We sell small electronic toys through gift shops and supermarkets, and we have no talking character that children can also pose.
We need a pocket-sized talking panda robot, posed by hand, for ages three and up.

1. Volume: 100,000 a year.
2. Size: standing straight with its arms down, at most 130 mm tall, 90 mm wide and 60 mm deep.
3. Mass: 100 to 140 g. Buyers judge a toy by its heft.
4. Posing: the head turns at least 80° each way and the elbows bend at least 70°. It stands unaided. It also sits on a shelf edge with its feet hanging, which takes thighs 65° forward and knees 55° back.
5. Holding: it keeps its pose even when held out level by the feet, and still does so after 5,000 movements of each joint.
6. Play: it records a few seconds of speech and replays them in a changed voice. It plays tunes, lights its eyes in more than one colour and answers a pat on the head. One button on the chest starts it.
7. Power: a built-in 3.7 V rechargeable battery gives ten hours of mixed play. It charges within 90 minutes from 5 V through our stock USB Micro-B cable (plug shell 6.85 x 1.8 mm, grip 10.6 x 8.5 mm). We want a charge light that shows with the cable in, and an off switch.
8. Safety: every joint bears 0.45 N·m against its stop. Head, hands and feet bear a 90 N pull for ten seconds, and an eye bears a 90 N push. The battery is reached only with a tool.
9. Use: dry, indoors.
10. Looks: white with black details. No screw heads show from the front when it stands straight.
11. Cost: at most 4.50 US dollars ex works, without packaging.
12. Maker: a toy factory that works in plastics and zinc. Its tools may have two side slides at most. The final line has hand screwdrivers and does no soldering.

# The design

## What the brief asks of the joints

Three cases size the limbs.

- **Holding a pose.** Held level by the boots, the toy hangs on its knees. Take all 120 g at 30 mm above the hips, which are 11.4 mm from the knees: 1.18 N x 41.4 mm = 49 mN·m, shared by two knees. An arm of some 5 g needs only about 1 mN·m.
- **Wrenching.** 0.45 N·m against a stop is about nine times that, so the stops and links set the strength.
- **Pulling.** 90 N tries to draw each ball out of its socket.

## Main choices

| Question | Chosen | Alternative | Why it loses |
|---|---|---|---|
| How a ball enters its socket | Shells split through the ball and screwed shut | One-piece socket, ball snapped in | It must go in by hand, yet hold 90 N |
| What gives friction | Rubber ring squeezed 0.35 to 0.45 mm | Plastic ball 0.05 mm oversize | Scatter of 0.05 mm takes the grip from nothing to double, and wear removes it |
| Torso | Zinc, 1.4 mm wall | ABS | About 44 cm² x 1.4 mm = 6.2 cm³: 41 g in zinc, 6.5 g in ABS. The toy would weigh some 85 g |
| Heft | In the casting itself | ABS and a steel weight | 35 g of steel takes 4.5 cm³, and boards and cell need that room |
| Speaker | Back of the head | Back of the torso | Above the USB socket about 16 mm of height is left for a 20 mm speaker |

The cost aim keeps zinc to the torso. It also decides that seven pieces fit both sides: shoulder stem, elbow link, leg link, both hip-socket halves, side pod and toe cap. That saves seven moulds. Friction in the limbs comes from two sizes of bought O-ring.

## Ball joints that grip and hold

The limbs' balls and links are black acetal, running in ABS or nylon.

- **Shoulder.** The 7.8 mm ball is pressed with some 12 N. At a friction of 0.6, 12 x 0.6 x 3.9 = 28 mN·m. The socket's mouth has a radius of 3.35 mm, so π(3.9² − 3.35²) = 12.5 mm² holds the ball: 7 MPa at 90 N.
- **Hip.** About 17 N gives some 45 mN·m with the drag on the far wall. The front half is slotted so that the thigh can swing forward. If the rear half alone holds the ball, it has 6.2 mm²: 15 MPa. A wrenched leg presses on the rim some 6 mm from the centre with 450 / 6 = 75 N. The sockets are therefore glass-filled nylon, which is more than twice as strong as ABS.
- **Knee.** The ring is squeezed 0.45 mm and presses with about 21 N, so the 9 mm ball gives 21 x 0.6 x 4.5 = 57 mN·m against a sideways swing. The fold's axis lies only 25° off the ring's, so there the mean lever is about 2.4 mm: two knees hold 2 x 21 x 0.6 x 2.4 = 60 mN·m where 49 are needed, plus the drag on the far wall. The hip's 0.4 mm and 17 N would give just 49, and leave only that drag against wear. The ring's section is 1.77 mm², and a groove as wide as the hip's would offer 1.68 x 1.05 = 1.76; the knee's is 1.78 mm wide and offers 1.87. But cords usually vary by ±0.08 mm: a thick ring fills 1.96, and a thin one is squeezed only 0.37 mm. So the rings must be sorted by cord, or groove and squeeze redrawn, before release. The slot's flanks overhang the ball by about 8 mm², an estimate still to be tested.
- **Leg link.** The 4.8 mm shank has a core of about 1.8 mm and a section modulus of 10.6 mm³. 450 / 10.6 = 42 MPa, where acetal yields at about 65.

Each ring's axis leans 25 to 30°, so that the ring brakes every direction of swing.

## An elbow with two hinges

One link gives both twist and bend. Its 4 mm journal turns in the upper arm, and its eye turns on a 3.6 mm pivot in the forearm. A 3.5 x 1.2 ring on each axis gives about 20 mN·m.

The full 450 N·mm would bend the journal alone at 72 MPa. So an 11.2 mm collar lands on the arm's end, and a 6.6 mm flange bears inside. The couple is then 450 / (5.6 + 3.3) = 51 N, and the journal sees 51 x 3.3 / 6.3 = 27 MPa in bending and 4 in tension.

## Nine wires through a turning neck

Speaker, microphone, touch foil and eyes sit in the head, while cell and controller sit in the torso. Nine leads, 0.55 mm thick, pass through a 4.5 mm bore in the neck post. A lug on the post stops the head at 90° each way, before the wires wind up. It meets the head's ribs about 5 mm from the axis: 90 N on 6 mm² is 15 MPa, or 20 MPa with the head tilted. A silicone pad on the 12 mm ball gives about 35 mN·m against turning and nodding.

## Packing the torso

From front to back lie the button, main board, cell, carrier and rear board. The button has 0.3 mm of free stroke, so that scatter never holds the switch down, and then 0.25 mm of switching.

The cell is a 200 mAh pouch; the carrier takes packs up to 27 x 20.5 x 5.3 mm and leaves 0.8 mm for swelling. Ten hours allow a mean of 20 mA. At full sound and light the toy draws 0.19 A, within the switch's 0.3 A, and then runs for about an hour.

The USB socket's mouth lies 0.5 mm behind a flat panel. The charge light's window clears the cable's grip by 0.6 mm. Behind it a side-view LED hangs under the rear board, and its face covers the upper 0.7 mm of the window's 1.2.

## Eyes that glow but bear a push

An RGB LED lights each diffusing lens, and a black mask leaves a rim, a ring and a spot bright. A black baffle presses both lenses home. When one eye is pushed, the baffle bends over its middle screws against the other lens: 90 x 11.6 = 1,044 N·mm. Two webs of 10.4 mm depth carry this at about 22 MPa.

## Pieces and how they are made

| Pieces | Material | Process and what it asks |
|---|---|---|
| Torso halves | Zinc, painted white | Hot-chamber die casting; 1° draft, cored screw holes |
| Head, arm and boot shells | White ABS | Injection moulding, parted at the seam; walls 1.5 mm, boots 2 mm |
| Pods, nose, paws, toe caps, masks, baffle | Black ABS | Injection moulding; the black needs no paint |
| Button, carrier, slider | ABS | Injection moulding |
| Lenses | Diffusing PC | Injection moulding |
| Neck post, stems, links | Acetal | Injection moulding; two slides core the post, one each the stem and leg link |
| Hip sockets | PA6-GF30 | Injection moulding |
| Microphone boot | Silicone | Liquid silicone moulding |
| Friction pad, cell tape, touch foil | Silicone, foam, copper | Cut or blanked from sheet |
| Three boards | FR4 | Surface-mounted |

Bought in are the cell, speaker, microphone, LEDs, switches, connectors, ten O-rings and 24 thread-forming screws of 1.7 and 2 mm.

## Building and opening it

Arms, legs and head are closed first as units. The front torso then lies face down and takes button, main board, hips, head and arms from behind. The back arrives with rear board, cell and carrier already in it, so it can be turned over. Leads end in plugs, so the final line needs no soldering. Three screws open the back for service.

## Check against the brief

1. Volume: met; every shaped piece is moulded, cast or cut in volume tools. At a minute a shot, one cavity makes 100,000 in 1,670 hours.
2. Size: met; 118 mm tall (130 allowed), about 82 wide (90) and 51 deep (60).
3. Mass: met at an estimated 120 g, within 100 to 140.
4. Posing: met for the head at 90° (80 asked), elbow 80° (70), thigh 75° (65) and knee 65° (55). Standing and sitting unaided are to be tested, once the centre of mass is worked out for both.
5. Holding: by calculation the knees hold 60 mN·m where 49 are needed; friction and its life are to be tested. Against wear in 5,000 movements there are 11 / 60 = 18% of the knee rings' force to spare, and the far wall's drag; the price is stiffer posing. A thin ring uses that spare up, so the hold isn't shown until the rings are sorted or the squeeze is redrawn. The neck's hold is also to be worked out, above all sideways, where its pad lies on the axis.
6. Play: missed for now. Speaker, microphone, touch foil, button and eye LEDs are provided, but the boards' circuits, which the model doesn't have, are still to be laid out, and tested with the firmware. The lenses are green in the model and would swallow most of the red; more than one colour takes colourless ones.
7. Power: ten hours holds at a mean of 20 mA, of which the logic takes up to 15, and charging at 0.2 A takes an hour plus the final taper; both to be tested. Off switch: missed for now; switch and slider are in the model, but the tracks that lead the current through the switch are still to be laid out. The charge light has its LED and its window beside the cable's grip; its circuit and the charger's are among those still to be laid out, so charging and its light count as missed for now. Beside logic that is always awake, 5 mA would be left: full sound and light for 5 / 175 = 3% of the time, too little for mixed play. So the controller sleeps between plays, and wakes at a pat or the button; that allows up to 20 / 190 = 11%. The buyer must say whether six minutes an hour are enough. Until then ten hours of mixed play counts as missed; if they aren't, it takes a larger cell, which the model doesn't have.
8. Safety: the stresses worked out above are below yield; torque, pull and push are to be tested. The pull also puts 90 / 8 = 11 MPa on the neck's socket, whose floor is only 1.5 mm thick, 90 / 8 = 11 on the knee's and 90 / (2.3 x 2.4) = 16 in the paw's tang, where ABS yields at about 40. Access to the cell by screwdriver only: met.
9. Dry indoor use: met; the open speaker grille and the joints have no seals.
10. Looks: met; the outer screws enter from behind or from the boots' inner sides.
11. Cost: not costed; pieces, bought parts and labour must be priced against the 4.50 dollars before release. Shared moulds, bought rings and zinc in the torso alone serve it.
12. Maker: met; two slides at most, and no soldering on the final line.

I accept these weak spots:

- On a flat table the toy tips back when seated, because the boots meet the belly.
- The arms swing sideways by only about 25°, and the head tilts by 6 to 9°.
- A 90 N push may sink an eye by 0.4 to 0.65 mm, by estimate; this one stays open until the push test.

design.py (build123d, millimetres) builds the pieces and their assembly, and ends with product, the parts list, where each made piece names the folder of its shop programs. Its other words: bodies: what moves as one, the first standing still; joins: how the copies of a body hold; joints: a tree, each at 0 in the pose drawn; stops: copies that meet at the end of a range; followers: pushed along until they touch; cables: drawn only; order: each copy with the way it comes from, and how far; show: about six seconds of the product at work; yearly: how many are made in a year; spec: the ratings, loads, sizes and flows of such a product. Part 1 of 3:

FILE: design.py
"""Talking panda robot: a hand-posed toy with a die-cast torso, moulded shells, lit eyes and a voice circuit."""
import math
from bisect import bisect
from functools import cache
from itertools import accumulate
from typing import NamedTuple

from build123d import *


class Skin(NamedTuple):
    """A sculpted body along Z that is parted at y = 0. Its rows (z, x0, x1, front, rear) steer a smooth curve."""
    rows: tuple
    full: tuple  # fullness of the section toward x0 and x1: 2 is an ellipse, 4 nearly square
    muzzle: tuple = (0, 0, 1, 1)  # a swelling of the front: height, z, half width, half height
    fuller: float = 0  # the rear half is so much fuller than the front


def centred(*rows):
    return tuple((z, -half, half, front, rear) for z, half, front, rear in rows)


# ---------------------------------------------------------------- common sizes
FRONT, REAR = -1, 1  # the halves of a shell, by the sign of y
LEFT, RIGHT = 1, -1  # the robot's own sides, by the sign of x
HANDS = (LEFT, RIGHT)
DRAFT = 1.0
CORE_DRAFT = 0.6  # ribs and long bosses
PLAY = 0.1  # on each side, between mouldings that only locate each other
FIT = 2 * PLAY  # across a peg, tab or flange
FRICTION_D, FRICTION_T, FRICTION_SQUEEZE = 3.6, 1.5, 0.45  # the rubber pad that gives the neck its friction
CRUSH_D, CRUSH, CRUSH_LEAD = 1.2, 0.08, 5  # crush ribs: what the bare torso takes off their crests (its paint adds 0.025), and their taper
DOWEL_D, DOWEL_L, DOWEL_BOSS = 1.5, 1.6, 3.5
ABUSE_TORQUE, ABUSE_PULL = 0.45, 90  # N m and N that a toy's joints must bear
LEAD = 0.3  # lead-in chamfers
GROOVE_R, GROOVE_DEPTH = 0.6, 0.35  # panel lines


class Screw(NamedTuple):
    """A thread-forming pan-head screw and its holes."""
    d: float
    head_d: float
    head_h: float
    pilot: float
    clear: float
    well: float
    boss: float
    pilot_draft: float = 0.5


BIG = Screw(2.0, 3.8, 1.66, 1.6, 2.2, 4.2, 4.2)
SMALL = Screw(1.7, 3.2, 1.41, 1.35, 1.9, 3.6, 3.7)
# Zinc needs room to flow: its cored pilots narrow to 0.9 d at the last full thread
BIG_IN_ZINC, SMALL_IN_ZINC = BIG._replace(pilot=1.9, pilot_draft=DRAFT), SMALL._replace(pilot=1.6, pilot_draft=DRAFT)
SHELL_SCREW_L, HIP_SCREW_L, BACK_SCREW_L = 8, 10, 6
SMALL_SCREW_L, BOARD_SCREW_L, BOOT_SCREW_L, WRIST_SCREW_L = 6, 4.5, 8, 8
WELL_WALL, WELL_FLOOR = 1.0, 1.2


class ORing(NamedTuple):
    """An O-ring of 70 Shore A, which gives a joint its friction."""
    bore: float
    cord: float


class Socket(NamedTuple):
    """A ball's socket. Its O-ring lies in one half and is squeezed onto the ball as the other half closes."""
    ball: float
    squeeze: float
    side: int  # the half that holds the ring
    lean: float  # of the ring's axis from Y, so that it brakes every swing
    toward: float  # the way that it leans, from +x toward +z
    play: float = 0.2  # round the ring in its groove


BALL_RING, HINGE_RING = ORing(3, 1.5), ORing(3.5, 1.2)

# ---------------------------------------------------------------- head: origin under the neck, face toward -y
HEAD = Skin(centred((0, 13, 12.5, 12.5), (0.2, 17.5, 17.5, 17), (3.5, 21.2, 21, 21), (8.5, 23.7, 22.5, 24.2), (16, 25.3, 22.9, 26.2),
                    (24, 26, 22.6, 26.2), (30.5, 23.9, 20.5, 23.6), (35.8, 19.8, 16.6, 19), (40.2, 14.2, 11.6, 13.4), (42.8, 7, 5.6, 6.4),
                    (43.1, 2, 1.8, 1.8)), (2.3, 2.3), (1.2, 9.5, 6.5, 5), 0.4)
HEAD_WALL = 1.5
CROWN = ((12.6, 1), (12.5, -4), (11.6, -10), (9.2, -15.8), (5, -19.3), (0, -20.3))  # a quarter of the raised panel, seen from above
CROWN_RISE = 0.55
FACE_LINES = (((8.1, 33.2), (10.3, 29.8), (11.7, 25.4)), ((13.3, 10.2), (13.3, 5.5), (13, 1.2)), ((18.8, 16), (22, 15.9), (24.3, 15.8)))
EAR_X, EAR_Z, EAR_R, EAR_LEAN, EAR_ROOT = 22, 36, 7.9, 45, 9
EAR_FRONT, EAR_BACK, EAR_CUP_R, EAR_FLOOR = 4.6, 3, 5.1, 1.5
EYE = ((9.7, 25.4), (6.2, 24), (4.7, 20.6), (5.5, 15.6), (8.2, 11.7), (13.1, 9.9), (17.2, 11.8), (18.8, 16), (17.7, 20), (14.4, 23.8))
EYE_X, EYE_Z = 11.6, 17.6
EYE_SINK, EYE_DISH = 0.45, 1.2  # the lens lies this deep in a dished surround of this width
EYE_SEAT_Y, EYE_SEAT_TURN, EYE_SEAT_RISE = -17.4, 23, 4  # the flat seat behind the window
EYE_RIM, EYE_FLANGE, LENS_PLATE, MASK_T, MASK_PROUD = 0.6, 1.0, 1.1, 1.0, 0.3
RING, PUPIL = (9.3, 17, 5.4), (8.8, 17.2, 3.6)  # x, z and radius: the ring glows between the two
SPOT_X, SPOT_Z, SPOT_R = 8.6, 17.7, 2.0
NOSE = ((0, 13.2), (2.2, 13), (3.7, 11.8), (2.3, 9.3), (0, 8.2))
NOSE_Z, NOSE_SEAT, NOSE_TIP, NOSE_PEG, NOSE_PEG_Z = 11, -22.6, -25.3, 2, 11.4
MOUTH_Z, MOUTH_HALF, MOUTH_SMILE, MOUTH_W, SLIT_HALF, SLIT_W = 3.7, 3.2, 0.4, 1.8, 2.2, 0.8
POD_X, POD_Z, POD_LEAN = 26.6, 15.5, 8  # middle of the pod's face
POD_R, POD_FACE_R, POD_H, POD_WALL, POD_HUB_R = 8.8, 7.4, 6.2, 1.3, 2.7
POD_NUB_D, POD_NUB_TOP, POD_FLUTES = 1.3, -2.1, (160, 200)  # a nub ends each cheek line; two flutes on the lower rim
POD_TAB, POD_TAB_W, POD_TAB_T, POD_RIB_R, RIB_T = 1.9, 3.6, 1.5, 9.9, 1.1
POD_RIB_BACK = {FRONT: 2.1, REAR: 3.2}
HEAD_SCREWS = ((0, 34.5), (-13.4, 5.9), (13.4, 5.9))
HEAD_BOSS_Y, WELL_DRAFT = -6, 0.9
LIP_H, LIP_IN, LIP_OUT = 0.7, 1.4, 0.75
SPEAKER_Z, SPEAKER_Y, SPEAKER_D, SPEAKER_H = 19, 21.6, 20, 4
SPEAKER_TAG, SPEAKER_TAG_H = 7.4, 2.6
GRILLE, GRILLE_PITCH, GRILLE_W = (7, 12, 14, 12, 7), 2.8, 1.2
MIC_Z, MIC_Y, MIC_D, MIC_H, MIC_BOOT_D, MIC_BOOT_H = 5.9, -17, 6, 2.7, 7.8, 3.7
FOIL_Y, FOIL_Z, FOIL_SLOPE, FOIL_W, FOIL_L, FOIL_T, FOIL_CORNER = -6, 39.1, 17, 12, 7, 0.1, 1.5
BAFFLE_Y, BAFFLE_T, BAFFLE_WALL = -8.6, 1.1, 0.95  # its rear face
BAFFLE_WEBS, BAFFLE_WEB_T, BAFFLE_WEB_Y = (18.6, 24.9), 1.4, -19  # their heights, between and above the screws' bosses, and their front edge
EYE_SCREWS = ((0, 15.2), (0, 22))
BOARD_T, BOARD_HOLE = 0.8, 2.2
EYE_BOARD_W, EYE_BOARD_H, EYE_BOARD_Z = 34, 12, 18.6
LED_X, LED_Z, PAD_PITCH = 11, 17.6, 1.27
NECK_PLUG, SPEAKER_PLUG, SENSOR_PLUG = (9.6, 21.6), (-9.6, 21.6), (12.4, 15.3)  # sockets on the eye board's back

# ---------------------------------------------------------------- neck: a hollow ball post
NECK_D, NECK_BORE, NECK_BALL, NECK_BALL_Z, NECK_GAP = 9, 4.5, 12, 4.2, 1.4
NECK_KEY_AF, NECK_FOOT_D, NECK_FOOT_T = 7, 10, 1.0
CHIMNEY_D, CHIMNEY_H, LUG_R, LUG_W, LUG_H = 6.4, 8.1, 7.2, 4, 3.9
WIRE_D, WIRE_PITCH, NECK_WIRE_ROWS = 0.55, 0.62, (0, -1, 1, 0, 1, -1, 1, 0, -1)
NECK_RIB_X, NECK_RIB_T, NECK_RIB_H, NECK_HOLE = 4.2, 1.6, {FRONT: 12.2, REAR: 9.4}, 10.3
NECK_STEP_H, NECK_STEP_Y, NECK_RIB_BAY = 6.9, {FRONT: LUG_W / 2, REAR: LUG_R + 1}, 3.6  # the ribs are cut down where the lug passes

# ---------------------------------------------------------------- torso: origin midway between the hips
TORSO = Skin(centred((0, 8.5, 3.5, 3.5), (0.3, 12, 6.6, 6.6), (3, 16, 10.4, 10.4), (7, 18.3, 13, 13), (12, 19, 14.6, 14.5), (16, 19, 15, 14.8),
                     (21, 18.2, 14.8, 14.8), (27, 17.7, 14.6, 14.3), (32, 17, 13.4, 12.8), (36.2, 16.3, 10.6, 10.4), (37.4, 13, 8.4, 8.4),
                     (38.5, 8, 6.4, 6.4)), (2.5, 2.5))
TORSO_H, TORSO_WALL = 38.5, 1.4
BUTTON_Z, BUTTON_D, BUTTON_Y, BUTTON_SEAT, BUTTON_FLANGE, BUTTON_FLANGE_T = 26, 8.2, -15.7, -11, 10, 0.9
BUTTON_FREE, TACT_TRAVEL = 0.3, 0.25  # the free stroke outlasts the scatter of casting, board and button
YOKE = ((0, 37.6), (5, 37.5), (8.4, 36.8), (8, 34.4), (6.8, 31), (6.8, 26), (4.9, 21.2), (0, 19.2))  # its half
YOKE_RISE = 0.75
COLLAR = ((0, 35.7), (2.4, 35.7), (3.5, 35.3), (3, 33.7), (2, 32.2), (0, 32))
NECKLINE = ((7, 38), (5.2, 36.8), (0, 36))  # half of the scoop in the yoke's top
YOKE_SLOTS, YOKE_SLOT_W = (((4.3, 34.1), (6.4, 33.9)), ((4, 33), (6, 32.8))), 0.55
PEC, PEC_RISE = ((13, 34), (10.2, 31.4), (8.6, 27.4), (9.4, 24.5), (13.2, 24), (15.3, 25.4), (14.8, 30)), 0.55
PEC_FACET, PEC_STUD = ((12.7, 31.6), (11.2, 29.4), (10.2, 26.8), (11.3, 25.3), (13.7, 25.6), (13.8, 28.6)), (12.2, 27)
BAND_TOP, BAND_FOOT, BAND_DEPTH = ((6, 25), (12.5, 22.7), (20, 22.4)), ((5, 22.2), (12, 18.6), (20, 14.6)), 0.35
BAND_RIBS = (((9, 23.4), (8.6, 20.6)), ((11.2, 22.7), (10.9, 19.4)), ((13.4, 22.3), (13.3, 18.2)))
BELLY_STUD, STUD_R, STUD_RISE = (6.3, 17.5), 2.6, 0.7
BELLY_LINE = ((14.8, 15.2), (11.3, 10.2), (6.9, 6.4), (0, 5.2))
GILLS = (((10.7, 12.3), (9.3, 10.4)), ((9.9, 13.2), (8.5, 11.3)))
BELLY_SLOT_Z, BELLY_SLOT_L, BELLY_SLOT_W = 2.7, 11.4, 1.9
SHOULDER_X, SHOULDER_Z, SHOULDER_LEAN, SHOULDER_PAD_D, SHOULDER_WALL = 18.3, 28.5, 11, 11.5, 2
HIP_X, HIP_SPLAY = 13, 3
UPPER_SCREW, CROTCH_SCREW = (7.8, 34.8), (0, 4)
SEAM_RELIEF = 0.1  # left between the bosses of front and back, so that the seam always shuts
SADDLE_WALL, SADDLE_Y = 1, 1.5  # the cheeks that clock both halves of a hip socket
DOWEL = (16.6, 11.6)
MAIN_Y, MAIN_Z, MAIN_W, MAIN_H = -7.5, 21.1, 24, 22  # rear face and middle of the main board
MAIN_SCREWS = ((-9.3, BUTTON_Z), (9.3, BUTTON_Z))
HEAD_PLUG_X, POWER_PLUG_X, MAIN_PLUG_Z = 2.2, -7.6, 13.8  # both mouths look up, over open board
SOCKET_T, SOCKET_L, SOCKET_MOUTH, PLUG_L = 2.9, 4.25, 2.6, 2  # JST SH
CELL_W, CELL_H, CELL_T, CELL_Z = 27, 20.5, 5.3, 20.8  # the largest 502025 pack, with its protection board
CELL_LEADS_Z = 15  # they leave its end at +x
TAPE_W, TAPE_H, TAPE_T, TAPE_CORNER = 22, 18, 0.5, 1
CARRIER_Y, CARRIER_T, CARRIER_WALL, CARRIER_DEPTH = 2.5, 1.1, 1.2, 7.5  # leaves the cell 0.8 to swell
CARRIER_SCREW, CARRIER_WALL_Z, CARRIER_WALL_L, FENCE_W, FENCE_H = (6.2, 6.6), 21.3, 9.4, 4.6, 2.5
PANEL_Y, PANEL_Z, PANEL_W, PANEL_H, PANEL_T = 13.6, 20, 19, 9, 1.1  # flat panel on the back
REAR_Z, REAR_W, REAR_Y, REAR_CORNER = 18, 27, CARRIER_Y + CARRIER_T + PLAY, 4.3  # underside and front edge of the rear board
USB_X, SWITCH_X, SWITCH_TRAVEL, SWITCH_SET_BACK = -4.9, 4.7, 1.5, 1.1
CELL_PLUG_X, CELL_PLUG_Y, POWER_PADS_X, POWER_PADS_Y = 8.4, 6, 3, 4.8
LAMP_X, LAMP_Z, LAMP_D = 1.6, 16.5, 1.2  # the charge lamp's window, clear of a Micro-B overmould of 10.6 x 8.5
CHARGE_LED = (4, 2, 1.6)  # width, depth and height of the side-view LED behind it
TACT_H, LEVER_W, LEVER_T = 1.5, 1.3, 0.8  # tactile switch TL3342; lever of the slide switch PCM12
USB_HOLE_W, USB_HOLE_H, KNOB_W, KNOB_H, SLIDER_W, SLIDER_H, SLIDER_T = 8.6, 3.6, 3.2, 2.6, 7, 4.4, 1
FORK_L, FORK_T, FORK_FLARE = 0.8, 1.1, 0.5  # leads the switch's lever into the slider

# ---------------------------------------------------------------- arm: origin in the shoulder's ball, outer side toward +x
ARM_BALL, STEM_L, STEM_NECK, STEM_COLLAR = 7.8, 4.7, 4.8, 6.6
STEM_KEY, STEM_FOOT, STEM_FOOT_T, STEM_CORE = 4.5, 7.4, 1.1, 2
SHOULDER = Socket(ARM_BALL, 0.35, FRONT, 30, 45)  # some 12 N, and 30 mN m
ARM_IN, ARM_AXIS, ARM_END = -3.6, 2.55, -9.4
UPPER_ARM = Skin(((ARM_END, -3.3, 8.4, 5.8, 5.8), (-7, -3.4, 8.6, 6, 6), (-3.5, ARM_IN, 9, 6.5, 6.5), (0.5, ARM_IN, 8.8, 6.7, 6.7), (4.6, ARM_IN, 7.2, 6.2, 6.2),
                  (7.4, ARM_IN, 4, 4.6, 4.6), (8, -2.6, 0.8, 2, 2)), (2.8, 2.1))
ARM_WALL, ARM_FLOOR = 1.5, 1.8
CAP = ((-0.8, 10), (-0.8, -2.6), (5, -3.2), (11, -0.8), (11, 10))  # the raised shoulder cap, seen from the front
CAP_RISE, CAP_MARK, CAP_MARK_D = 0.4, (8.1, 4.7), 3.2
ARM_SCREW, ARM_SEAT_Y, ARM_DOWEL, ARM_SWING = (5.1, -2.9), 3.4, (0, 6), 20
ELBOW_DROP = 5.4  # from the arm's end to the pivot
ELBOW_RANGE, ELBOW_BACK = 80, 3  # its bend, and how far it opens past straight
JOURNAL_D, ELBOW_FLANGE_D, ELBOW_FLANGE_T, ELBOW_COLLAR_D, ELBOW_COLLAR_T = 4, 6.6, 1.3, 11.2, 2.1
EYE_D, EYE_T, PIVOT_D, PIVOT_SINK, CHEEK_D = 7.2, 3.6, 3.6, 0.8, 6.1
ELBOW_RING_GAP, TWIST_GLAND_D, TWIST_GLAND_H, TWIST_GLAND_MOUTH = 0.95, 5.4, 1.5, 6.2  # each ring gives about 20 mN m

# ---------------------------------------------------------------- forearm: origin in the elbow's pivot
WRIST_X, WRIST_Z = 1.7, -7.4
FOREARM = ((9.35, 0), (9.65, 3), (9, 7.2), (7.6, 11.4), (5.9, 14.8))  # radius and height above the wrist
FOREARM_WALL = 1.5
SCOOP = ((5.6, 9), (3.8, 6.4), (0, 4.9), (-3.4, 3.2), (-6, 1.8), (-11, 1))  # its open top, seen from the front
PAD_Z, PAD_L, PAD_W, PAD_RISE = 9, 9.8, 8.4, 0.8
ELBOW_STUD, ELBOW_STUD_R, ELBOW_STUD_RISE = (2.8, 0.6), 3.2, 0.45
PAW_R, PAW_DOME, PAW_WALL = 8.4, 4, 1.9
PAW_SKIRT, PAW_TANG_D, PAW_TANG_Y, PAW_TANG_FLARE = 1.9, 4.2, (-0.5, 1.9), 30
WRIST_SCREW = (4, -4.4)  # pins the paw's tang and shuts the wrist
PALM_RISE, PALM_GROOVE = 0.45, 0.6
CLAW_R, KNUCKLE_R, CLAW_L = 1.7, 1.95, 3.4
FINGERS = ((2.9, -4.7, 2.5, 7.6), (5.4, 0.1, 2.5, 7.9), (2.9, 4.8, 2.5, 7.6), (-4.7, -2.4, 2.6, 7.4))  # x, y, root radius, tip below the wrist

# ---------------------------------------------------------------- leg and boot: the boot's origin is under the knee, its toe toward -x
LEG_BALL, KNEE_BALL, LEG_SHANK, LEG_L, LEG_SWING = 7.8, 9, 4.8, 11.4, 20
LEG_CORE, GATE_FLAT = 2, 0.4  # both at the knee ball's pole, off the rings' tracks
HIP, KNEE = Socket(LEG_BALL, 0.4, REAR, 30, 90), Socket(KNEE_BALL, 0.45, FRONT, 25, -70, 0.3)  # some 17 and 21 N, and 45 and 57 mN m
CUP_R, CUP_SLOT, CUP_SLOT_TOP, CUP_FLARE = 6.1, 6.1, 1.8, 17
TANG_L, TANG_TOP, TANG_W, TANG_T = 7.1, 9.3, 5, {FRONT: 2.2, REAR: 3.2}
KNEE_Z, KNEE_TILT, KNEE_FOLD = 22.8, 25, 65
BOOT = Skin(((0, -16.4, 12.3, 8.1, 8.1), (2, -18, 12.6, 8.6, 8.6), (5.6, -16.8, 12.8, 8.8, 8.8), (8.4, -13, 12.2, 8.7, 8.7), (11.5, -10.4, 10.6, 8.4, 8.4),
             (16, -9, 9.6, 8, 8), (21, -7, 8.4, 7.4, 7.4), (24.6, -5.9, 6.8, 6.9, 6.9), (26.4, -5.2, 5, 5.6, 5.6), (26.7, -4, 3, 3.6, 3.6)), (2.7, 2.3))
BOOT_WALL = 2
TOE_LINE = ((-11.8, -1), (-11.8, 2.4), (-12.8, 4.8), (-16.6, 7.2))  # where the toe cap meets the boot, seen from the side
BUMPER_LINE = ((-12, 12), (-8.6, 9.6), (-6, 5.4), (-5, 0.4))
HEEL_LINE = ((14, 11.8), (9.6, 11), (7.4, 8), (7, 0.4))
BOOT_TOP, BOOT_TOP_FALL = ((-6, 28.7), (-1, 25.7), (1.4, 27.2), (4, 27.7), (10, 27.7)), 12  # the notch at the seam; it falls toward the flanks
SHIN_HALF, SHIN_RISE = 4.3, 0.45
KNEE_PAD, KNEE_PAD_SLOPE, KNEE_PAD_W, KNEE_PAD_H, KNEE_PAD_RISE = (-7.7, 0, 19.1), 0.4, 6.4, 5.6, 0.95
STRIPES, STRIPE_W = (((-2.6, 16.1), (0.2, 13.2)), ((-5.6, 12.6), (-2.4, 9.5))), 1.7
BOOT_SCREWS, BOOT_SEAT_Y = ((3.5, 17.7), (4, 4.8)), 3.6
BOOT_DOWELS = ((-6.6, 13.5), (8.2, 10.5))
TOE_GROOVES = (-4, 0, 4)
TOE_TAB_Z, TOE_TAB_W, TOE_TAB_H, TOE_HEAD_W, TOE_HEAD_T, TOE_WALL = 2.2, 2, 2.2, 4.4, 1.8, 1.3


# ================================================================ modelling helpers
def mix(a, b, t):
    return tuple(u + (v - u) * t for u, v in zip(a, b))


def spaced(points, count):
    """So many points at even steps along a fine polyline."""
    run = [0, *accumulate(math.dist(a, b) for a, b in zip(points, points[1:]))]
    spots = [(min(bisect(run, s := run[-1] * k / (count - 1)), len(points) - 1) - 1, s) for k in range(count)]
    return [mix(points[i], points[i + 1], (s - run[i]) / (run[i + 1] - run[i])) for i, s in spots]


def steered(rows, count=240):
    """Points of the cubic B-spline that the rows steer."""
    spans = len(rows) - 3
    knots = [0] * 3 + list(range(spans + 1)) + [spans] * 3
    for t in (spans * i / count for i in range(count + 1)):
        k = min(int(t), spans - 1)
        d = list(rows[k:k + 4])
        for level in (1, 2, 3):
            for j in range(3, level - 1, -1):
                d[j] = mix(d[j - 1], d[j], (t - knots[j + k]) / (knots[j + k + 4 - level] - knots[j + k]))
        yield d[3]


def stations(skin, inset):
    """The skin's rows at even steps, moved inward by inset."""
    fine, moved = list(steered(skin.rows)), []
    for k, row in enumerate(fine):
        a, b = fine[max(k - 1, 0)], fine[min(k + 1, len(fine) - 1)]
        slopes = [way * (b[i] - a[i]) / (b[0] - a[0]) for i, way in ((1, -1), (2, 1), (3, 1), (4, 1))]
        mean = math.copysign(math.hypot(*slopes) / 2, sum(slopes)) * min(1, abs(sum(slopes)) / 0.8)
        lift = mean / math.hypot(1, mean)
        steps = [inset * min(math.hypot(1, s) - s * lift, 1.4) for s in slopes]
        moved.append((row[0] + inset * lift, row[1] + steps[0], row[2] - steps[1], row[3] - steps[2], row[4] - steps[3]))
    z0, z1 = fine[0][0] + inset, fine[-1][0] - inset
    kept = [r for r in moved if z0 - 1e-6 <= r[0] <= z1 + 1e-6]
    a, b = kept[0][0], kept[-1][0]
    return spaced([(z0 + (r[0] - a) * (z1 - z0) / (b - a), *r[1:]) for r in kept], 24)


def skin_section(skin, row, side, past):
    """Half a section, which runs on past the parting. Its flanks and its plane lean by the draft."""
    z, x0, x1, depth = *row[:3], row[3 if side == FRONT else 4]
    mid, half, slope = (x0 + x1) / 2, (x1 - x0) / 2, math.tan(math.radians(DRAFT))
    swell, swell_z, swell_w, swell_h = skin.muzzle
    fine = [(x1 + slope * past, -past)]
    for k in range(301):
        t = k * math.pi / 300
        power = 2 / (skin.full[k < 150] + skin.fuller * (side == REAR))
        rise = math.sin(t) ** power if 0 < k < 300 else 0
        x = mid + (half - slope * depth * rise) * math.copysign(abs(math.cos(t)) ** power, math.cos(t))
        fine.append((x, rise * (depth + (side == FRONT) * swell * math.exp(-(x / swell_w) ** 2 - ((z - swell_z) / swell_h) ** 2))))
    fine.append((x0 - slope * past, -past))
    low, high = skin.rows[0][0], skin.rows[-1][0]
    lean = 0.7 * slope * (low + high - 2 * z) / (high - low)
    points = [Vector(x, side * y, z + lean * y) for x, y in spaced(fine, 23)]
    return Wire([Edge.make_spline(points, parameters=list(range(len(points)))), Edge.make_line(points[-1], points[0])])


@cache
def hull(skin, side, inset=0.0):
    """The solid half of a skin, inset from its surface. It reaches about 1 past the parting."""
    return Solid.make_loft([skin_section(skin, row, side, 1.2 + inset / 3) for row in stations(skin, inset)])


def rim(skin, inset):
    """The face inside the inset skin at the parting, on Plane.XY."""
    rows = stations(skin, inset)
    left, right = [Vector(r[2], r[0]) for r in rows], [Vector(r[1], r[0]) for r in rows[::-1]]
    return Face(Wire([Edge.make_spline(left), Edge.make_line(left[-1], right[0]), Edge.make_spline(right), Edge.make_line(right[-1], left[0])]))


def slab(y0, y1, reach=60):
    return Solid.make_box(2 * reach, abs(y1 - y0), 2 * reach, Plane((-reach, min(y0, y1), -reach)))


@cache
def outside_of(skin, side, inset):
    """What lies outside the inset skin on that side: it trims ribs, bosses and recesses."""
    return slab(-0.5 * side, 40 * side).cut(hull(skin, side, inset))


def across(y=0.0):
    """A sketch plane with X and Z as its axes, at y."""
    return Plane.XZ.offset(-y)


def pulled(sketch, y0, y1, draft=0.0):
    """A sketch on Plane.XY, stood up at y0 and extruded to y1; it narrows by draft on its way."""
    way, solids = math.copysign(1, y0 - y1), []
    for face in sketch.faces():
        solid = Solid.extrude(face, (0, 0, y0 - y1))
        if draft:
            flanks = [f for f in solid.faces() if abs(f.normal_at().Z) < 0.5]
            solid = solid.draft(flanks, Plane((0, 0, 0), z_dir=(0, 0, way)), draft)
        solids.append(solid.moved(across(y0).location))
    return solids


def peg(at, d, y0, y1, draft=0.0):
    """A round boss or hole along Y through (x, z), d across at y0; it narrows by draft toward y1."""
    plane, length = Plane((at[0], y0, at[1]), x_dir=(1, 0, 0), z_dir=(0, y1 - y0, 0)), abs(y1 - y0)
    if draft:
        return Solid.make_cone(d / 2, d / 2 - length * math.tan(math.radians(draft)), length, plane)
    return Solid.make_cylinder(d / 2, length, plane)


def turned(profile, plane=Plane.XY):
    """A solid of revolution through the corners (radius, height), about the plane's normal."""
    face = Face(Wire.make_polygon([(r, 0, h) for r, h in profile]))
    return Solid.revolve(face, 360, Axis.Z).moved(plane.location)


def along_y(at, y, side):
    """A plane at (x, y, z) whose normal points to that side; its seam line lies along X."""
    return Plane((at[0], y, at[1]), x_dir=(1, 0, 0), z_dir=(0, side, 0))


def ball(d, at=(0, 0, 0)):
    """A sphere whose seam lies in the parting."""
    return Solid.make_sphere(d / 2, Plane(at))


def pilot_hole(at, screw, y, side, depth):
    """A boss's blind hole, with a lead-in; it starts at y and runs to that side."""
    r = screw.pilot / 2
    return turned([(0, -0.1), (r + LEAD + 0.1, -0.1), (r, LEAD), (r - (depth - LEAD) * math.tan(math.radians(screw.pilot_draft)), depth), (0, depth)], along_y(at, y, side))


def screw_well(at, screw, seat, side, floor=WELL_FLOOR, draft=CORE_DRAFT, reach=34):
    """The well for a screw's head, which opens to that side from its seat, and the hole through its floor."""
    r, flare = screw.well / 2, reach * math.tan(math.radians(draft))
    return turned([(0, -floor - 0.2), (screw.clear / 2 - 0.03, -floor - 0.2), (screw.clear / 2 + 0.03, 0), (r, 0), (r + flare, reach), (0, reach)],
                  along_y(at, seat, side))


def shank_room(shank, swing, lean=0.0, down=False):
    """The cone in which a ball's shank swings, about an axis that leans toward +x."""
    r, way = shank / 2 / math.cos(math.radians(swing)) + 0.05, -1 if down else 1
    plane = Plane((0, 0, 0), x_dir=(1, 0, 0), z_dir=(0, 0, way)).rotated((0, lean, 0))
    return turned([(0, 0), (r, 0), (r + 12 * math.tan(math.radians(swing)), 12), (0, 12)], plane)


def dowel(at):
    """A pin on the seam of a rear half."""
    r = DOWEL_D / 2
    return turned([(0, -0.5), (r, -0.5), (r - 0.03, DOWEL_L - LEAD), (r - LEAD, DOWEL_L), (0, DOWEL_L)], along_y(at, 0, FRONT))


def dowel_hole(at):
    return peg(at, DOWEL_D + PLAY + 0.05, 0, -DOWEL_L - 0.4, DRAFT)


def crush_rib(at, length):
    """A round rib along Y through (x, z). It tapers both ways from the seam, so that each half of the torso rides up on it."""
    return peg(at, CRUSH_D, 0, length / 2, CRUSH_LEAD) + peg(at, CRUSH_D, 0, -length / 2, CRUSH_LEAD)


def ring_reach(socket):
    """From a ball's centre to its ring's."""
    return math.sqrt((socket.ball / 2 + BALL_RING.cord / 2 - socket.squeeze) ** 2 - (sum(BALL_RING) / 2) ** 2)


def ring_place(socket):
    return Rot(0, -socket.toward, 0) * along_y((0, 0), 0, socket.side).location * Rot(0, socket.lean, 0) * Pos(0, 0, ring_reach(socket))


def ring_outline(socket, grow):
    """The ring's centre line as seen along Y, moved outward by grow."""
    r, lean = sum(BALL_RING) / 2, math.radians(socket.lean)
    with BuildSketch() as outline:
        with Locations(Rot(0, 0, socket.toward) * Pos(ring_reach(socket) * math.sin(lean), 0)):
            Ellipse(r * math.cos(lean) + grow, r + grow)
    return outline.sketch


def ball_seat(socket, side):
    """The room for a ball at the origin and, in its half, the ring's groove. The pip in the groove's middle grips the ring."""
    seat, half = ball(socket.ball + PLAY), BALL_RING.cord / 2
    if side != socket.side:
        return seat
    groove = pulled(ring_outline(socket, half + socket.play) - ring_outline(socket, 0.02 - half), -0.2 * side, 8 * side)[0]
    return seat + (groove & ball(socket.ball + 2 * (BALL_RING.cord - socket.squeeze)))


def pair(points):
    """The points (x, z) and their mirror images."""
    return [(hand * x, z) for x, z in points for hand in HANDS]


def whole(half):
    """A symmetric line from its half, which ends on x = 0."""
    return [*half, *((-x, z) for x, z in half[-2::-1])]


def closed(half):
    """A symmetric outline from its half, which starts and ends on x = 0."""
    return whole(half)[:-1]


def loop(points, grow=0.0, hand=LEFT):
    """Points of the smooth closed outline through points, moved outward by grow."""
    curve = Edge.make_spline([Vector(x, z) for x, z in [*points * 3, points[0]]])  # of three laps, the middle one closes evenly
    centre, out = Vector(*(sum(c) / len(points) for c in zip(*points))), []
    count = max(24, 3 * len(points))
    for k in range(count):
        t = (1 + k / count) / 3
        at, normal = curve @ t, (curve % t).cross(Vector(0, 0, 1))
        at += normal * math.copysign(grow, grow * normal.dot(at - centre))
        out.append((hand * at.X, at.Y))
    return out


def ring(points):
    return Wire([Edge.make_spline([Vector(*p) for p in points], periodic=True, parameters=list(range(len(points) + 1)))])


def patch(points, grow=0.0, hand=LEFT):
    """The face inside a smooth closed outline, on Plane.XY."""
    face = Face(ring(loop(points, grow, hand)))
    return face if face.normal_at().Z > 0 else -face


def onto(skin, side, points, inset=0.0, from_above=False):
    """The points (x, z) carried along Y onto the skin; or the points (x, y) carried down onto it."""
    face, out = max(hull(skin, side).faces(), key=lambda f: (f.geom_type != GeomType.PLANE, side * f.center().Y)), []
    for u, v in points:
        sight = Axis((u, v, 99), (0, 0, -1)) if from_above else Axis((u, 99 * side, v), (0, -side, 0))
        at, normal = min(face.find_intersection_points(sight), key=lambda hit: (hit[0] - sight.position).length)
        out.append(at + normal * math.copysign(inset, inset * normal.dot(sight.direction)))
    return out


def panel_line(skin, side, points, depth=GROOVE_DEPTH, radius=GROOVE_R, from_above=False):
    """A round-bottomed groove along a line on the skin."""
    line = Edge.make_spline([Vector(*p) for p in points])
    count = max(6, round(line.length / 2))
    path = Edge.make_spline(onto(skin, side, [tuple(line @ (k / count))[:2] for k in range(count + 1)], depth - radius, from_above))
    outward = onto(skin, side, points[:1], -5, from_above)[0] - path @ 0
    start = Plane(path @ 0, x_dir=outward - (path % 0) * outward.dot(path % 0), z_dir=path % 0)
    return Solid.sweep(Face(Wire.make_circle(radius, start)), path)


def bevelled(skin, side, points, hand, inner, outer):
    """A body along Y with the outline points, which crosses the skin by a bevel from inner to outer, each (grow, inset)."""
    def flat(grow, y):
        return ring([(x, side * y, z) for x, z in loop(points, grow, hand)])

    def laid(grow, inset):
        return ring([(p.X, p.Y - side * inset, p.Z) for p in onto(skin, side, loop(points, grow, hand))])

    return Solid.make_loft([flat(inner[0], 3), laid(*inner), laid(*outer), flat(outer[0], 35)], ruled=True)


def stud(skin, side, at, radius, rise):
    """A small dome on the skin."""
    return Solid.make_sphere(radius, Plane(onto(skin, side, [at], radius - rise)[0], x_dir=(0, -side, 0), z_dir=(0, 0, 1)))


# ================================================================ the skin: each link's outside, solid, in halves
def ear_outline(radius):
    with BuildSketch() as outline:
        for hand in HANDS:
            with Locations(Pos(hand * EAR_X, EAR_Z) * Rot(0, 0, -hand * EAR_LEAN) * Pos(0, -EAR_ROOT / 2)):
                SlotCenterToCenter(EAR_ROOT, 2 * radius, rotation=90)
    return outline.sketch


def ears(side):
    depth = EAR_FRONT if side == FRONT else EAR_BACK
    with BuildPart() as both:
        add(pulled(ear_outline(EAR_R), -0.4 * side, depth * side, 3))
        fillet(both.edges().group_by(Axis.Y)[0 if side == FRONT else -1], 0.6 if side == FRONT else 2)
        if side == FRONT:
            add(pulled(ear_outline(EAR_CUP_R + 0.4), -EAR_FRONT - 1, -EAR_FLOOR, 15), mode=Mode.SUBTRACT)
            fillet(both.edges().filter_by_position(Axis.Y, -EAR_FLOOR - 0.01, -EAR_FLOOR + 0.01), 1.0)
    return both.part


@cache
def head_outer(side):
    crown_line = whole([(x, -side * y) for x, y in CROWN])
    with BuildPart() as crown:
        with BuildSketch(Plane.XY.offset(27)):
            with BuildLine():
                Spline(*crown_line)
                Line(crown_line[-1], crown_line[0])
            make_face()
        extrude(amount=20, dir=(0, 0, 1))
        add(hull(HEAD, side, -CROWN_RISE), mode=Mode.INTERSECT)
    with BuildPart() as head:
        add(hull(HEAD, side))
        add(crown.part)
        add(ears(side))
        add(panel_line(HEAD, side, [(x, y) for x, y in crown_line], 0.25, 0.8, from_above=True), mode=Mode.SUBTRACT)
        if side == FRONT:
            add([panel_line(HEAD, side, [(hand * x, z) for x, z in line]) for line in FACE_LINES for hand in HANDS], mode=Mode.SUBTRACT)
        add(slab(0, -5 * side), mode=Mode.SUBTRACT)
    return head.part


def shoulder_plane(hand):
    """The face of the shoulder pad; its normal is the stem's axis."""
    lean = math.radians(SHOULDER_LEAN)
    return Plane((hand * SHOULDER_X, 0, SHOULDER_Z), x_dir=(-hand * math.sin(lean), 0, math.cos(lean)), z_dir=(hand * math.cos(lean), 0, math.sin(lean)))


def band_outline():
    with BuildSketch() as bands:
        with BuildLine():
            Spline(*BAND_TOP)
            Line(BAND_TOP[-1], BAND_FOOT[-1])
            Spline(*BAND_FOOT)
            Line(BAND_FOOT[0], BAND_TOP[0])
        make_face()
        mirror(about=Plane.YZ)
    return bands.sketch


@cache
def torso_outer(side):
    with BuildPart() as bands:
        add(pulled(band_outline(), -0.3 * side, 20 * side))
        add(hull(TORSO, side, BAND_DEPTH), mode=Mode.SUBTRACT)
        if side == REAR:  # the bands end either side of the panel
            Box(PANEL_W + 6, 50, 100, mode=Mode.SUBTRACT)
    with BuildPart() as torso:
        add(hull(TORSO, side))
        add(bands.part, mode=Mode.SUBTRACT)
        r = SHOULDER_PAD_D / 2
        add([turned([(0, -3), (r + 0.5, -3), (r, -0.6), (r - 0.5, -0.2), (STEM_COLLAR / 2 + FIT, 0), (0, 0)], shoulder_plane(hand)) for hand in HANDS])
        if side == FRONT:
            for lines in chest_lines():
                add(lines, mode=Mode.SUBTRACT)
            add(chest_relief())
        add(slab(0, -9 * side), mode=Mode.SUBTRACT)
    return torso.part


def chest_relief():
    """The yoke round the button with its neckline and slots, the two breast plates with their facets, and the studs."""
    with BuildSketch() as slots:
        for a, b in YOKE_SLOTS:
            SlotCenterPoint(mix(a, b, 0.5), b, YOKE_SLOT_W)
        mirror(about=Plane.YZ)
    with BuildPart() as recesses:
        add(bevelled(TORSO, FRONT, closed(COLLAR), LEFT, (-0.3, -0.2), (0.3, -1.4)))
        add(pulled(slots.sketch, -3, -20))
        add(hull(TORSO, FRONT, -BAND_DEPTH), mode=Mode.SUBTRACT)
    with BuildPart() as yoke:
        add(bevelled(TORSO, FRONT, closed(YOKE), LEFT, (0.55, 0.6), (-0.75, -1.5)))
        add(hull(TORSO, FRONT, -YOKE_RISE), mode=Mode.INTERSECT)
        add(recesses.part, mode=Mode.SUBTRACT)
        add(pulled(side_view(whole(NECKLINE), *pair([(NECKLINE[0][0], 41)])[::-1]), -2, -20), mode=Mode.SUBTRACT)
    with BuildPart() as plates:
        add([bevelled(TORSO, FRONT, PEC, hand, (0.6, 0.15), (-0.4, -1.1)) for hand in HANDS])
        add(hull(TORSO, FRONT, -PEC_RISE), mode=Mode.INTERSECT)
    with BuildPart() as facets:
        add([pulled(patch(PEC_FACET, 0, hand), -4, -20)[0] for hand in HANDS])
        add(hull(TORSO, FRONT, -YOKE_RISE), mode=Mode.INTERSECT)
    studs = [stud(TORSO, FRONT, at, STUD_R, STUD_RISE) for at in pair([BELLY_STUD])]
    studs += [stud(TORSO, FRONT, at, STUD_R, YOKE_RISE + 0.3) for at in pair([PEC_STUD])]
    return [*yoke.solids(), *plates.solids(), *facets.solids(), *studs]


def chest_lines():
    """The edges and ribs of the side bands, the belly's outline and gills, and the slot under it."""
    edges = [[tuple(Edge.make_spline([Vector(*p) for p in line]) @ t)[:2] for t in (0.06, 0.3, 0.55, 0.8)] for line in (BAND_TOP, BAND_FOOT)]
    with BuildSketch() as slot_outline:
        with Locations((0, BELLY_SLOT_Z)):
            SlotOverall(BELLY_SLOT_L, BELLY_SLOT_W)
    with BuildPart() as slot:
        add(pulled(slot_outline.sketch, -3, -20))
        add(hull(TORSO, FRONT, BAND_DEPTH), mode=Mode.SUBTRACT)
    lines = [panel_line(TORSO, FRONT, [(hand * x, z) for x, z in line], BAND_DEPTH + 0.12, 0.9) for line in edges for hand in HANDS]
    ribs = [panel_line(TORSO, FRONT, [(hand * x, z) for x, z in line], BAND_DEPTH + 0.2, 0.5) for line in BAND_RIBS for hand in HANDS]
    gills = [panel_line(TORSO, FRONT, [(hand * x, z) for x, z in line], 0.15, 0.45) for line in GILLS for hand in HANDS]
    return [*slot.solids(), panel_line(TORSO, FRONT, whole(BELLY_LINE), 0.2, 0.8), *lines, *gills], ribs


@cache
def upper_arm_outer(side):
    with BuildSketch() as cap_outline:
        Polygon(*CAP, align=None)
        fillet(cap_outline.vertices().sort_by(Axis.Y)[:2], 2.6)
    with BuildPart() as cap:
        add(pulled(cap_outline.sketch, -0.3 * side, 10 * side))
        add(hull(UPPER_ARM, side, -CAP_RISE), mode=Mode.INTERSECT)
    with BuildPart() as arm:
        add(hull(UPPER_ARM, side))
        add(cap.part)
        add(peg(CAP_MARK, CAP_MARK_D, -side, 8 * side, -DRAFT), mode=Mode.SUBTRACT)  # the oval mark on the cap
        add(slab(0, -5 * side), mode=Mode.SUBTRACT)
    return arm.part


def forearm_body(inset=0.0, past=0.0):
    """The forearm's egg, inset from its surface and running past the wrist."""
    line = [(r - inset * (1 + h / 100), h - inset * (h == FOREARM[-1][1])) for r, h in FOREARM]
    with BuildPart() as egg:
        with BuildSketch(Plane.XZ):
            with BuildLine():
                Spline(*line)
                Polyline(line[-1], (0, line[-1][1] + 0.3), (0, -past), *([(line[0][0], -past)] if past else []), line[0])
            make_face()
        revolve(axis=Axis.Z)
    return egg.part.solid().moved(Pos(WRIST_X, 0, WRIST_Z))


def elbow_room():
    """The room that the upper arm and the link's collar sweep as the elbow bends."""
    low, r = ELBOW_DROP - ELBOW_COLLAR_T - 0.15, ELBOW_COLLAR_D / 2
    half = [(0, low), (r - 0.7, low), (6.55, ELBOW_DROP - 0.5), (7.4, 14), (0, 14)]
    swept = Face(Wire.make_polygon([(0, 1.01 * y, z - 0.05) for y, z in closed(half)]))
    return [Solid.revolve(swept, ELBOW_RANGE, Axis((0, 0, 0), (0, -1, 0))), *(turned(half, Plane.XY.rotated((0, -bend, 0))) for bend in (0, ELBOW_RANGE))]


@cache
def forearm_outer(side):
    with BuildPart() as pad:
        with BuildSketch(Plane.YZ.offset(WRIST_X + 3)):
            with Locations((0, WRIST_Z + PAD_Z)):
                RectangleRounded(PAD_W, PAD_L, 3)
        extrude(amount=10)
        add(forearm_body(-PAD_RISE), mode=Mode.INTERSECT)
    with BuildSketch() as scoop:
        with BuildLine():
            Spline(*SCOOP)
            Polyline(SCOOP[-1], (SCOOP[-1][0], SCOOP[0][1]), SCOOP[0])
        make_face()
    with BuildPart() as forearm:
        add(forearm_body())
        add(pad.part)
        if side == FRONT:
            at, normal = min(forearm_body().find_intersection_points(Axis((ELBOW_STUD[0], 0, ELBOW_STUD[1]), (0, 1, 0))), key=lambda hit: hit[0].Y)
            add(Solid.make_sphere(ELBOW_STUD_R, Plane(at - normal * (ELBOW_STUD_R - ELBOW_STUD_RISE), x_dir=(0, 1, 0), z_dir=(0, 0, 1))))
        add(pulled(scoop.sketch, -12, 12), mode=Mode.SUBTRACT)
        add(slab(0, -12 * side), mode=Mode.SUBTRACT)
    return forearm.part


def side_view(line, *corners):
    """A face on Plane.XY: a smooth line, closed through corners."""
    with BuildSketch() as outline:
        with BuildLine():
            Spline(*line)
            Polyline(line[-1], *corners, line[0])
        make_face()
    return outline.sketch


def toe_room(gap=0.0):
    with BuildSketch() as outline:
        Polygon(*[(x - gap, z) for x, z in TOE_LINE[::-1]], (-22, TOE_LINE[0][1]), (-22, TOE_LINE[-1][1]), align=None)
    return outline.sketch


def boot_trim(side):
    """What is cut off the boot: its notched top, and the toe cap's room."""
    with BuildSketch() as top:
        Polygon(*BOOT_TOP, (BOOT_TOP[-1][0], 30), (BOOT_TOP[0][0], 30), align=None)
    return [*pulled(top.sketch, -0.2 * side, 9 * side, -BOOT_TOP_FALL), *pulled(toe_room(), -0.2 * side, 12 * side, -DRAFT)]


@cache
def boot_outer(side):
    with BuildPart() as bumpers:  # the raised toe and heel
        for line, end in ((BUMPER_LINE, -20), (HEEL_LINE, 20)):
            add(pulled(side_view(line, (end, line[-1][1]), (end, line[0][1])), -0.3 * side, 12 * side))
        add(hull(BOOT, side, -SHIN_RISE + 0.1), mode=Mode.INTERSECT)
    with BuildPart() as shin:
        with BuildSketch(Plane.YZ.offset(-2)):
            with Locations((side * (SHIN_HALF - 0.4) / 2, 18.8)):
                Rectangle(SHIN_HALF + 0.4, 14.6)
        extrude(amount=-14)
        add(hull(BOOT, side, -SHIN_RISE), mode=Mode.INTERSECT)
    with BuildPart() as knee_pad:
        for height, grow in ((-1, 0.8), (2.2, -0.6)):
            with BuildSketch(Plane(KNEE_PAD, x_dir=(0, 1, 0), z_dir=(-1, 0, KNEE_PAD_SLOPE)).offset(height)):
                RectangleRounded(KNEE_PAD_W + 2 * grow, KNEE_PAD_H + 2 * grow, 1.4 + grow)
        loft(ruled=True)
        add(hull(BOOT, side, -KNEE_PAD_RISE), mode=Mode.INTERSECT)
    with BuildSketch() as marks:
        for a, b in STRIPES:
            SlotCenterPoint(mix(a, b, 0.5), b, STRIPE_W)
        with Locations((BOOT_SCREWS[1][0] - 1, 0)):
            Rectangle(0.6, 5.2)
    with BuildPart() as recesses:
        add(pulled(marks.sketch, 2 * side, 12 * side))
        add(hull(BOOT, side, 0.35), mode=Mode.SUBTRACT)
    with BuildPart() as boot:
        add(hull(BOOT, side))
        add(bumpers.part)
        add(shin.part)
        add(knee_pad.part)
        add(recesses.part, mode=Mode.SUBTRACT)
        add(panel_line(BOOT, side, [(-0.9, 24.2), (0.8, 21.6), BOOT_SCREWS[0]]), mode=Mode.SUBTRACT)  # the knee's crease
        add(slab(0, -5 * side), mode=Mode.SUBTRACT)
    return boot.part


# ================================================================ head
NECK_PAD_Y = NECK_BALL / 2 - FRICTION_SQUEEZE


def pod_plane(hand):
    """The pod's face; its normal points out of the head, and its x axis up."""
    lean = math.radians(POD_LEAN)
    return Plane((hand * POD_X, 0, POD_Z), x_dir=(hand * math.sin(lean), 0, math.cos(lean)), z_dir=(hand * math.cos(lean), 0, -math.sin(lean)))


def pod_hole(hand):
    with BuildPart() as hole:
        with BuildSketch(Plane.XY.offset(-POD_H - PLAY)):
            Circle(POD_R + PLAY)
            with PolarLocations(POD_R, 2, 90):
                Circle(POD_NUB_D / 2 + PLAY)
        extrude(amount=POD_H + 2)
    return hole.part.moved(pod_plane(hand).location)


def neck_hole():
    return turned([(0, -1), (NECK_HOLE / 2 + LEAD, -1), (NECK_HOLE / 2, 0.6), (NECK_HOLE / 2, 3), (0, 3)])


def eye_seat(hand, back=0.0):
    """The plane on which the lens's flange bears; its normal points out of the face."""
    normal = Vector(hand * math.tan(math.radians(EYE_SEAT_TURN)), -1, math.tan(math.radians(EYE_SEAT_RISE)))
    return Plane((hand * EYE_X, EYE_SEAT_Y + back, EYE_Z), z_dir=normal)


def eye_prism(hand, grow, y0=-26, y1=-10):
    return pulled(patch(EYE, grow, hand), y0, y1)[0]


def nose_outline(grow=0.0):
    return patch(closed(NOSE), grow)


def foil_plane():
    """The flat land under the crown; its normal points down into the head."""
    return Plane((0, FOIL_Y, FOIL_Z), x_dir=(1, 0, 0), z_dir=(0, math.sin(math.radians(FOIL_SLOPE)), -math.cos(math.radians(FOIL_SLOPE))))


def head_ribs(side):
    """The ribs that cradle the neck's ball and hold the pods' tabs."""
    with BuildSketch() as ribs:
        with Locations(*pair([(NECK_RIB_X + NECK_RIB_T / 2, 0.4)])):
            Rectangle(NECK_RIB_T, NECK_RIB_H[side] - 0.4, align=(Align.CENTER, Align.MIN))
        for hand in HANDS:
            with Locations(Pos(hand * POD_X, POD_Z) * Rot(0, 0, -hand * POD_LEAN)):
                reach = POD_H + POD_RIB_BACK[side]  # in the rear shell, the lower rib runs on into a screw's well
                with Locations(*((-hand * (reach + 1.9) / 2, z) for z in (POD_RIB_R, -POD_RIB_R))):
                    Rectangle(reach - 1.9, RIB_T)
    with BuildPart() as stepped:
        add(pulled(ribs.sketch, 0, 28 * side, -CORE_DRAFT))
        with Locations((0, 0, NECK_STEP_H)):  # the lug stops on the front risers: on 6 mm2, and 4.5 with the head tilted
            Box(2 * LUG_R, 2 * NECK_STEP_Y[side], NECK_RIB_H[side], align=(Align.CENTER, Align.CENTER, Align.MIN), mode=Mode.SUBTRACT)
        with Locations((0, 0, NECK_BALL_Z)):  # the ball's seat would leave a feather edge here
            Cylinder(NECK_RIB_BAY, 2 * LUG_R, rotation=(0, 90, 0), mode=Mode.SUBTRACT)
    return stepped.solids()


def head_seats():
    """What both shells leave free at the seam, for the neck and the pods."""
    tabs = [Solid.make_box(2 * (POD_R + POD_TAB + 0.4), POD_TAB_W + FIT, POD_TAB_T + FIT,
                           Plane((-POD_R - POD_TAB - 0.4, -(POD_TAB_W + FIT) / 2, -POD_H - PLAY))).moved(pod_plane(hand).location) for hand in HANDS]
    return [ball(NECK_BALL + PLAY, (0, 0, NECK_BALL_Z)), neck_hole(), pod_hole(LEFT), pod_hole(RIGHT), *tabs]


def mouth_outline(half, width):
    with BuildSketch() as smile:
        rise = MOUTH_SMILE * (half / MOUTH_HALF) ** 2
        SlotArc(Edge.make_three_point_arc((-half, MOUTH_Z + rise), (0, MOUTH_Z), (half, MOUTH_Z + rise)), width)
    return smile.sketch


def mouth_slit():
    """It lets the sound in to the microphone."""
    return pulled(mouth_outline(SLIT_HALF, SLIT_W), MIC_Y - 1.5, -26)

def make_face_shell():
    boss_y = BAFFLE_Y - BAFFLE_T
    with BuildPart() as fittings:
        add(head_ribs(FRONT))
        add([peg(at, BIG.boss, HEAD_BOSS_Y, -28, -CORE_DRAFT) for at in HEAD_SCREWS])
        add([peg(at, SMALL.boss, boss_y, -28, -CORE_DRAFT) for at in EYE_SCREWS])
        add(peg((0, MIC_Z), MIC_BOOT_D + 2.2, MIC_Y + MIC_BOOT_H - 0.5, -28, -DRAFT))
        add(peg((0, NOSE_Z), 9, NOSE_SEAT + 1.3, -28))
        add(peg((0, NOSE_PEG_Z), NOSE_PEG + 2.2, NOSE_SEAT + 3.2, -28))
        add([eye_prism(hand, EYE_FLANGE + 0.5).split(eye_seat(hand)) for hand in HANDS])
        with BuildSketch(foil_plane()):
            with Locations((0, 2)):
                Rectangle(FOIL_W + 2, FOIL_L + 5)
        extrude(amount=-4)
        add(outside_of(HEAD, FRONT, HEAD_WALL / 2), mode=Mode.SUBTRACT)
    with BuildPart() as smile:
        add(pulled(mouth_outline(MOUTH_HALF, MOUTH_W), -18, -26))
        add(hull(HEAD, FRONT, EYE_SINK), mode=Mode.SUBTRACT)
    with BuildPart() as face:
        add(head_outer(FRONT))
        add(hull(HEAD, FRONT, HEAD_WALL), mode=Mode.SUBTRACT)
        add(fittings.part)
        add(pulled(rim(HEAD, LIP_OUT - PLAY) - rim(HEAD, HEAD_WALL + 0.3), 1, -LIP_H - PLAY), mode=Mode.SUBTRACT)  # rebate for the lip
        add(head_seats(), mode=Mode.SUBTRACT)
        add([bevelled(HEAD, FRONT, EYE, hand, (0.05, EYE_SINK + 0.15), (EYE_DISH + 0.6, -0.3)) for hand in HANDS], mode=Mode.SUBTRACT)
        add([eye_prism(hand, EYE_FLANGE + PLAY).split(eye_seat(hand), Keep.BOTTOM) for hand in HANDS], mode=Mode.SUBTRACT)
        add([smile.part, *pulled(nose_outline(1.5 * PLAY), NOSE_SEAT, -26)], mode=Mode.SUBTRACT)
        add([*mouth_slit(), peg((0, NOSE_PEG_Z), NOSE_PEG + FIT, -24, NOSE_SEAT + 2.2)], mode=Mode.SUBTRACT)
        r = MIC_BOOT_D / 2 - PLAY  # squeezes the microphone's boot
        add(turned([(0, -2.3), (r - 1.2, -2.3), (r - 1.1, 0), (r, 0), (r + 0.04, MIC_BOOT_H - 1), (r + 0.5, MIC_BOOT_H), (0, MIC_BOOT_H)],
                   along_y((0, MIC_Z), MIC_Y, REAR)), mode=Mode.SUBTRACT)
        add([pilot_hole(at, BIG, HEAD_BOSS_Y, FRONT, 8.2) for at in HEAD_SCREWS], mode=Mode.SUBTRACT)
        add([pilot_hole(at, SMALL, boss_y, FRONT, 8) for at in EYE_SCREWS], mode=Mode.SUBTRACT)
    return face.part


def make_rear_head_shell():
    pad_floor, pad_r = NECK_PAD_Y + FRICTION_T, FRICTION_D / 2 - PLAY
    with BuildPart() as fittings:
        add(head_ribs(REAR))
        with BuildSketch(mode=Mode.PRIVATE) as pad_boss:  # it presses the friction pad on the neck's ball
            SlotCenterPoint((0, NECK_BALL_Z / 2), (0, NECK_BALL_Z), 2 * pad_r + 2)
        add(pulled(pad_boss.sketch, pad_floor - 0.8, 28, -CORE_DRAFT))
        add(turned([(0, -1), (pad_r + 0.4, -1), (pad_r, -0.6), (pad_r, 0), (0.9, 0), (0.8, 6), (0, 6)], along_y((0, NECK_BALL_Z), pad_floor, REAR)), mode=Mode.SUBTRACT)
        add([peg(at, BIG.well + 2 * WELL_WALL, HEAD_BOSS_Y, 28, -WELL_DRAFT) for at in HEAD_SCREWS])
        r = SPEAKER_D / 2 + PLAY
        add(turned([(r + 0.3, -2.4), (r + 0.95, -2.4), (r + 1.1, 6), (r - 0.7, 6), (r - 0.6, 0), (r, 0), (r + 0.04, -2)], along_y((0, SPEAKER_Z), SPEAKER_Y, REAR)))
        add(outside_of(HEAD, REAR, HEAD_WALL / 2), mode=Mode.SUBTRACT)
    with BuildSketch() as grille:
        for k, length in enumerate(GRILLE):
            with Locations((0, SPEAKER_Z + (k - 2) * GRILLE_PITCH)):
                SlotOverall(length, GRILLE_W)
    with BuildPart() as shell:
        add(head_outer(REAR))
        add(hull(HEAD, REAR, HEAD_WALL), mode=Mode.SUBTRACT)
        add(fittings.part)
        add(pulled(rim(HEAD, LIP_OUT) - rim(HEAD, LIP_IN), 0.1, -LIP_H))
        add(head_seats(), mode=Mode.SUBTRACT)
        add(pulled(grille.sketch, SPEAKER_Y, 28), mode=Mode.SUBTRACT)
        add([screw_well(at, BIG, HEAD_BOSS_Y + WELL_FLOOR, REAR, draft=WELL_DRAFT) for at in HEAD_SCREWS], mode=Mode.SUBTRACT)
    return shell.part


def make_side_pod():
    """Its face is on z = 0, and +x is up."""
    with BuildPart() as pod:
        with BuildSketch(Plane.XZ):
            with BuildLine():
                ThreePointArc((0, 0.4), (POD_FACE_R / 2, 0.3), (POD_FACE_R, 0))
                ThreePointArc((POD_FACE_R, 0), (POD_R - 0.5, -0.7), (POD_R - 0.1, -1.8))
                Polyline((POD_R - 0.1, -1.8), (POD_R, -POD_H), (POD_R - POD_WALL, -POD_H), (POD_R - POD_WALL - 0.1, -2.2),
                         (POD_FACE_R - 0.9, -POD_WALL), (0, 0.1 - POD_WALL), (0, 0.4))
            make_face()
        revolve(axis=Axis.Z)
        with BuildSketch(Plane.XY.offset(-POD_H)):  # tabs
            with PolarLocations(POD_R + (POD_TAB - 1) / 2, 2):
                Rectangle(POD_TAB + 1, POD_TAB_W)
        extrude(amount=POD_TAB_T)
        r = POD_NUB_D / 2
        add([turned([(0, -POD_H), (r, -POD_H), (r - 0.06, POD_NUB_TOP - 0.4), (r - 0.4, POD_NUB_TOP), (0, POD_NUB_TOP)], Plane((0, side * POD_R, 0)))
             for side in (FRONT, REAR)])
        with Locations(*(Rot(0, 0, angle) * Pos(POD_R + 0.1, 0, -0.15) for angle in POD_FLUTES)):
            Sphere(1, mode=Mode.SUBTRACT)
        with BuildSketch(Plane.XY.offset(-0.25)):  # the sunk fan above the hub
            Circle(POD_FACE_R - 0.9)
            Polygon((0.4, 0), (7, 9), (9, 0), (7, -9), align=None, mode=Mode.INTERSECT)
            Circle(POD_HUB_R + 0.9, mode=Mode.SUBTRACT)
        extrude(amount=1, mode=Mode.SUBTRACT)
        with Locations((0, 0, 0.5)):
            Torus(POD_HUB_R, 0.45, mode=Mode.SUBTRACT)
        with Locations((0, 0, 0.2)):
            Torus(POD_FACE_R - 0.35, 0.4, mode=Mode.SUBTRACT)
        with Locations((-POD_FACE_R + 1.9, 0, 0.8)):
            Sphere(1, mode=Mode.SUBTRACT)
    return pod.part


MASK_BACK = EYE_SINK - MASK_PROUD + MASK_T  # under the skin


def mask_outline(grow=0.0):
    """What stays dark: the eye less its rim, ring and spot."""
    with BuildSketch() as glow:
        with Locations(RING[:2]):
            Circle(RING[2] - grow)
        with Locations(PUPIL[:2]):
            Circle(PUPIL[2] + grow, mode=Mode.SUBTRACT)
        add(patch(EYE, -EYE_RIM - 1.1 - grow), mode=Mode.INTERSECT)  # a dark bridge holds the pupil
        fillet([v for v in glow.vertices() if v.X < RING[0] + 2.5], 0.35 - grow)
    with BuildSketch() as dark:
        add(patch(EYE, grow - EYE_RIM - PLAY))
        add(glow.sketch, mode=Mode.SUBTRACT)
        with Locations((SPOT_X, SPOT_Z)):
            Circle(SPOT_R - grow, mode=Mode.SUBTRACT)
    return dark.sketch
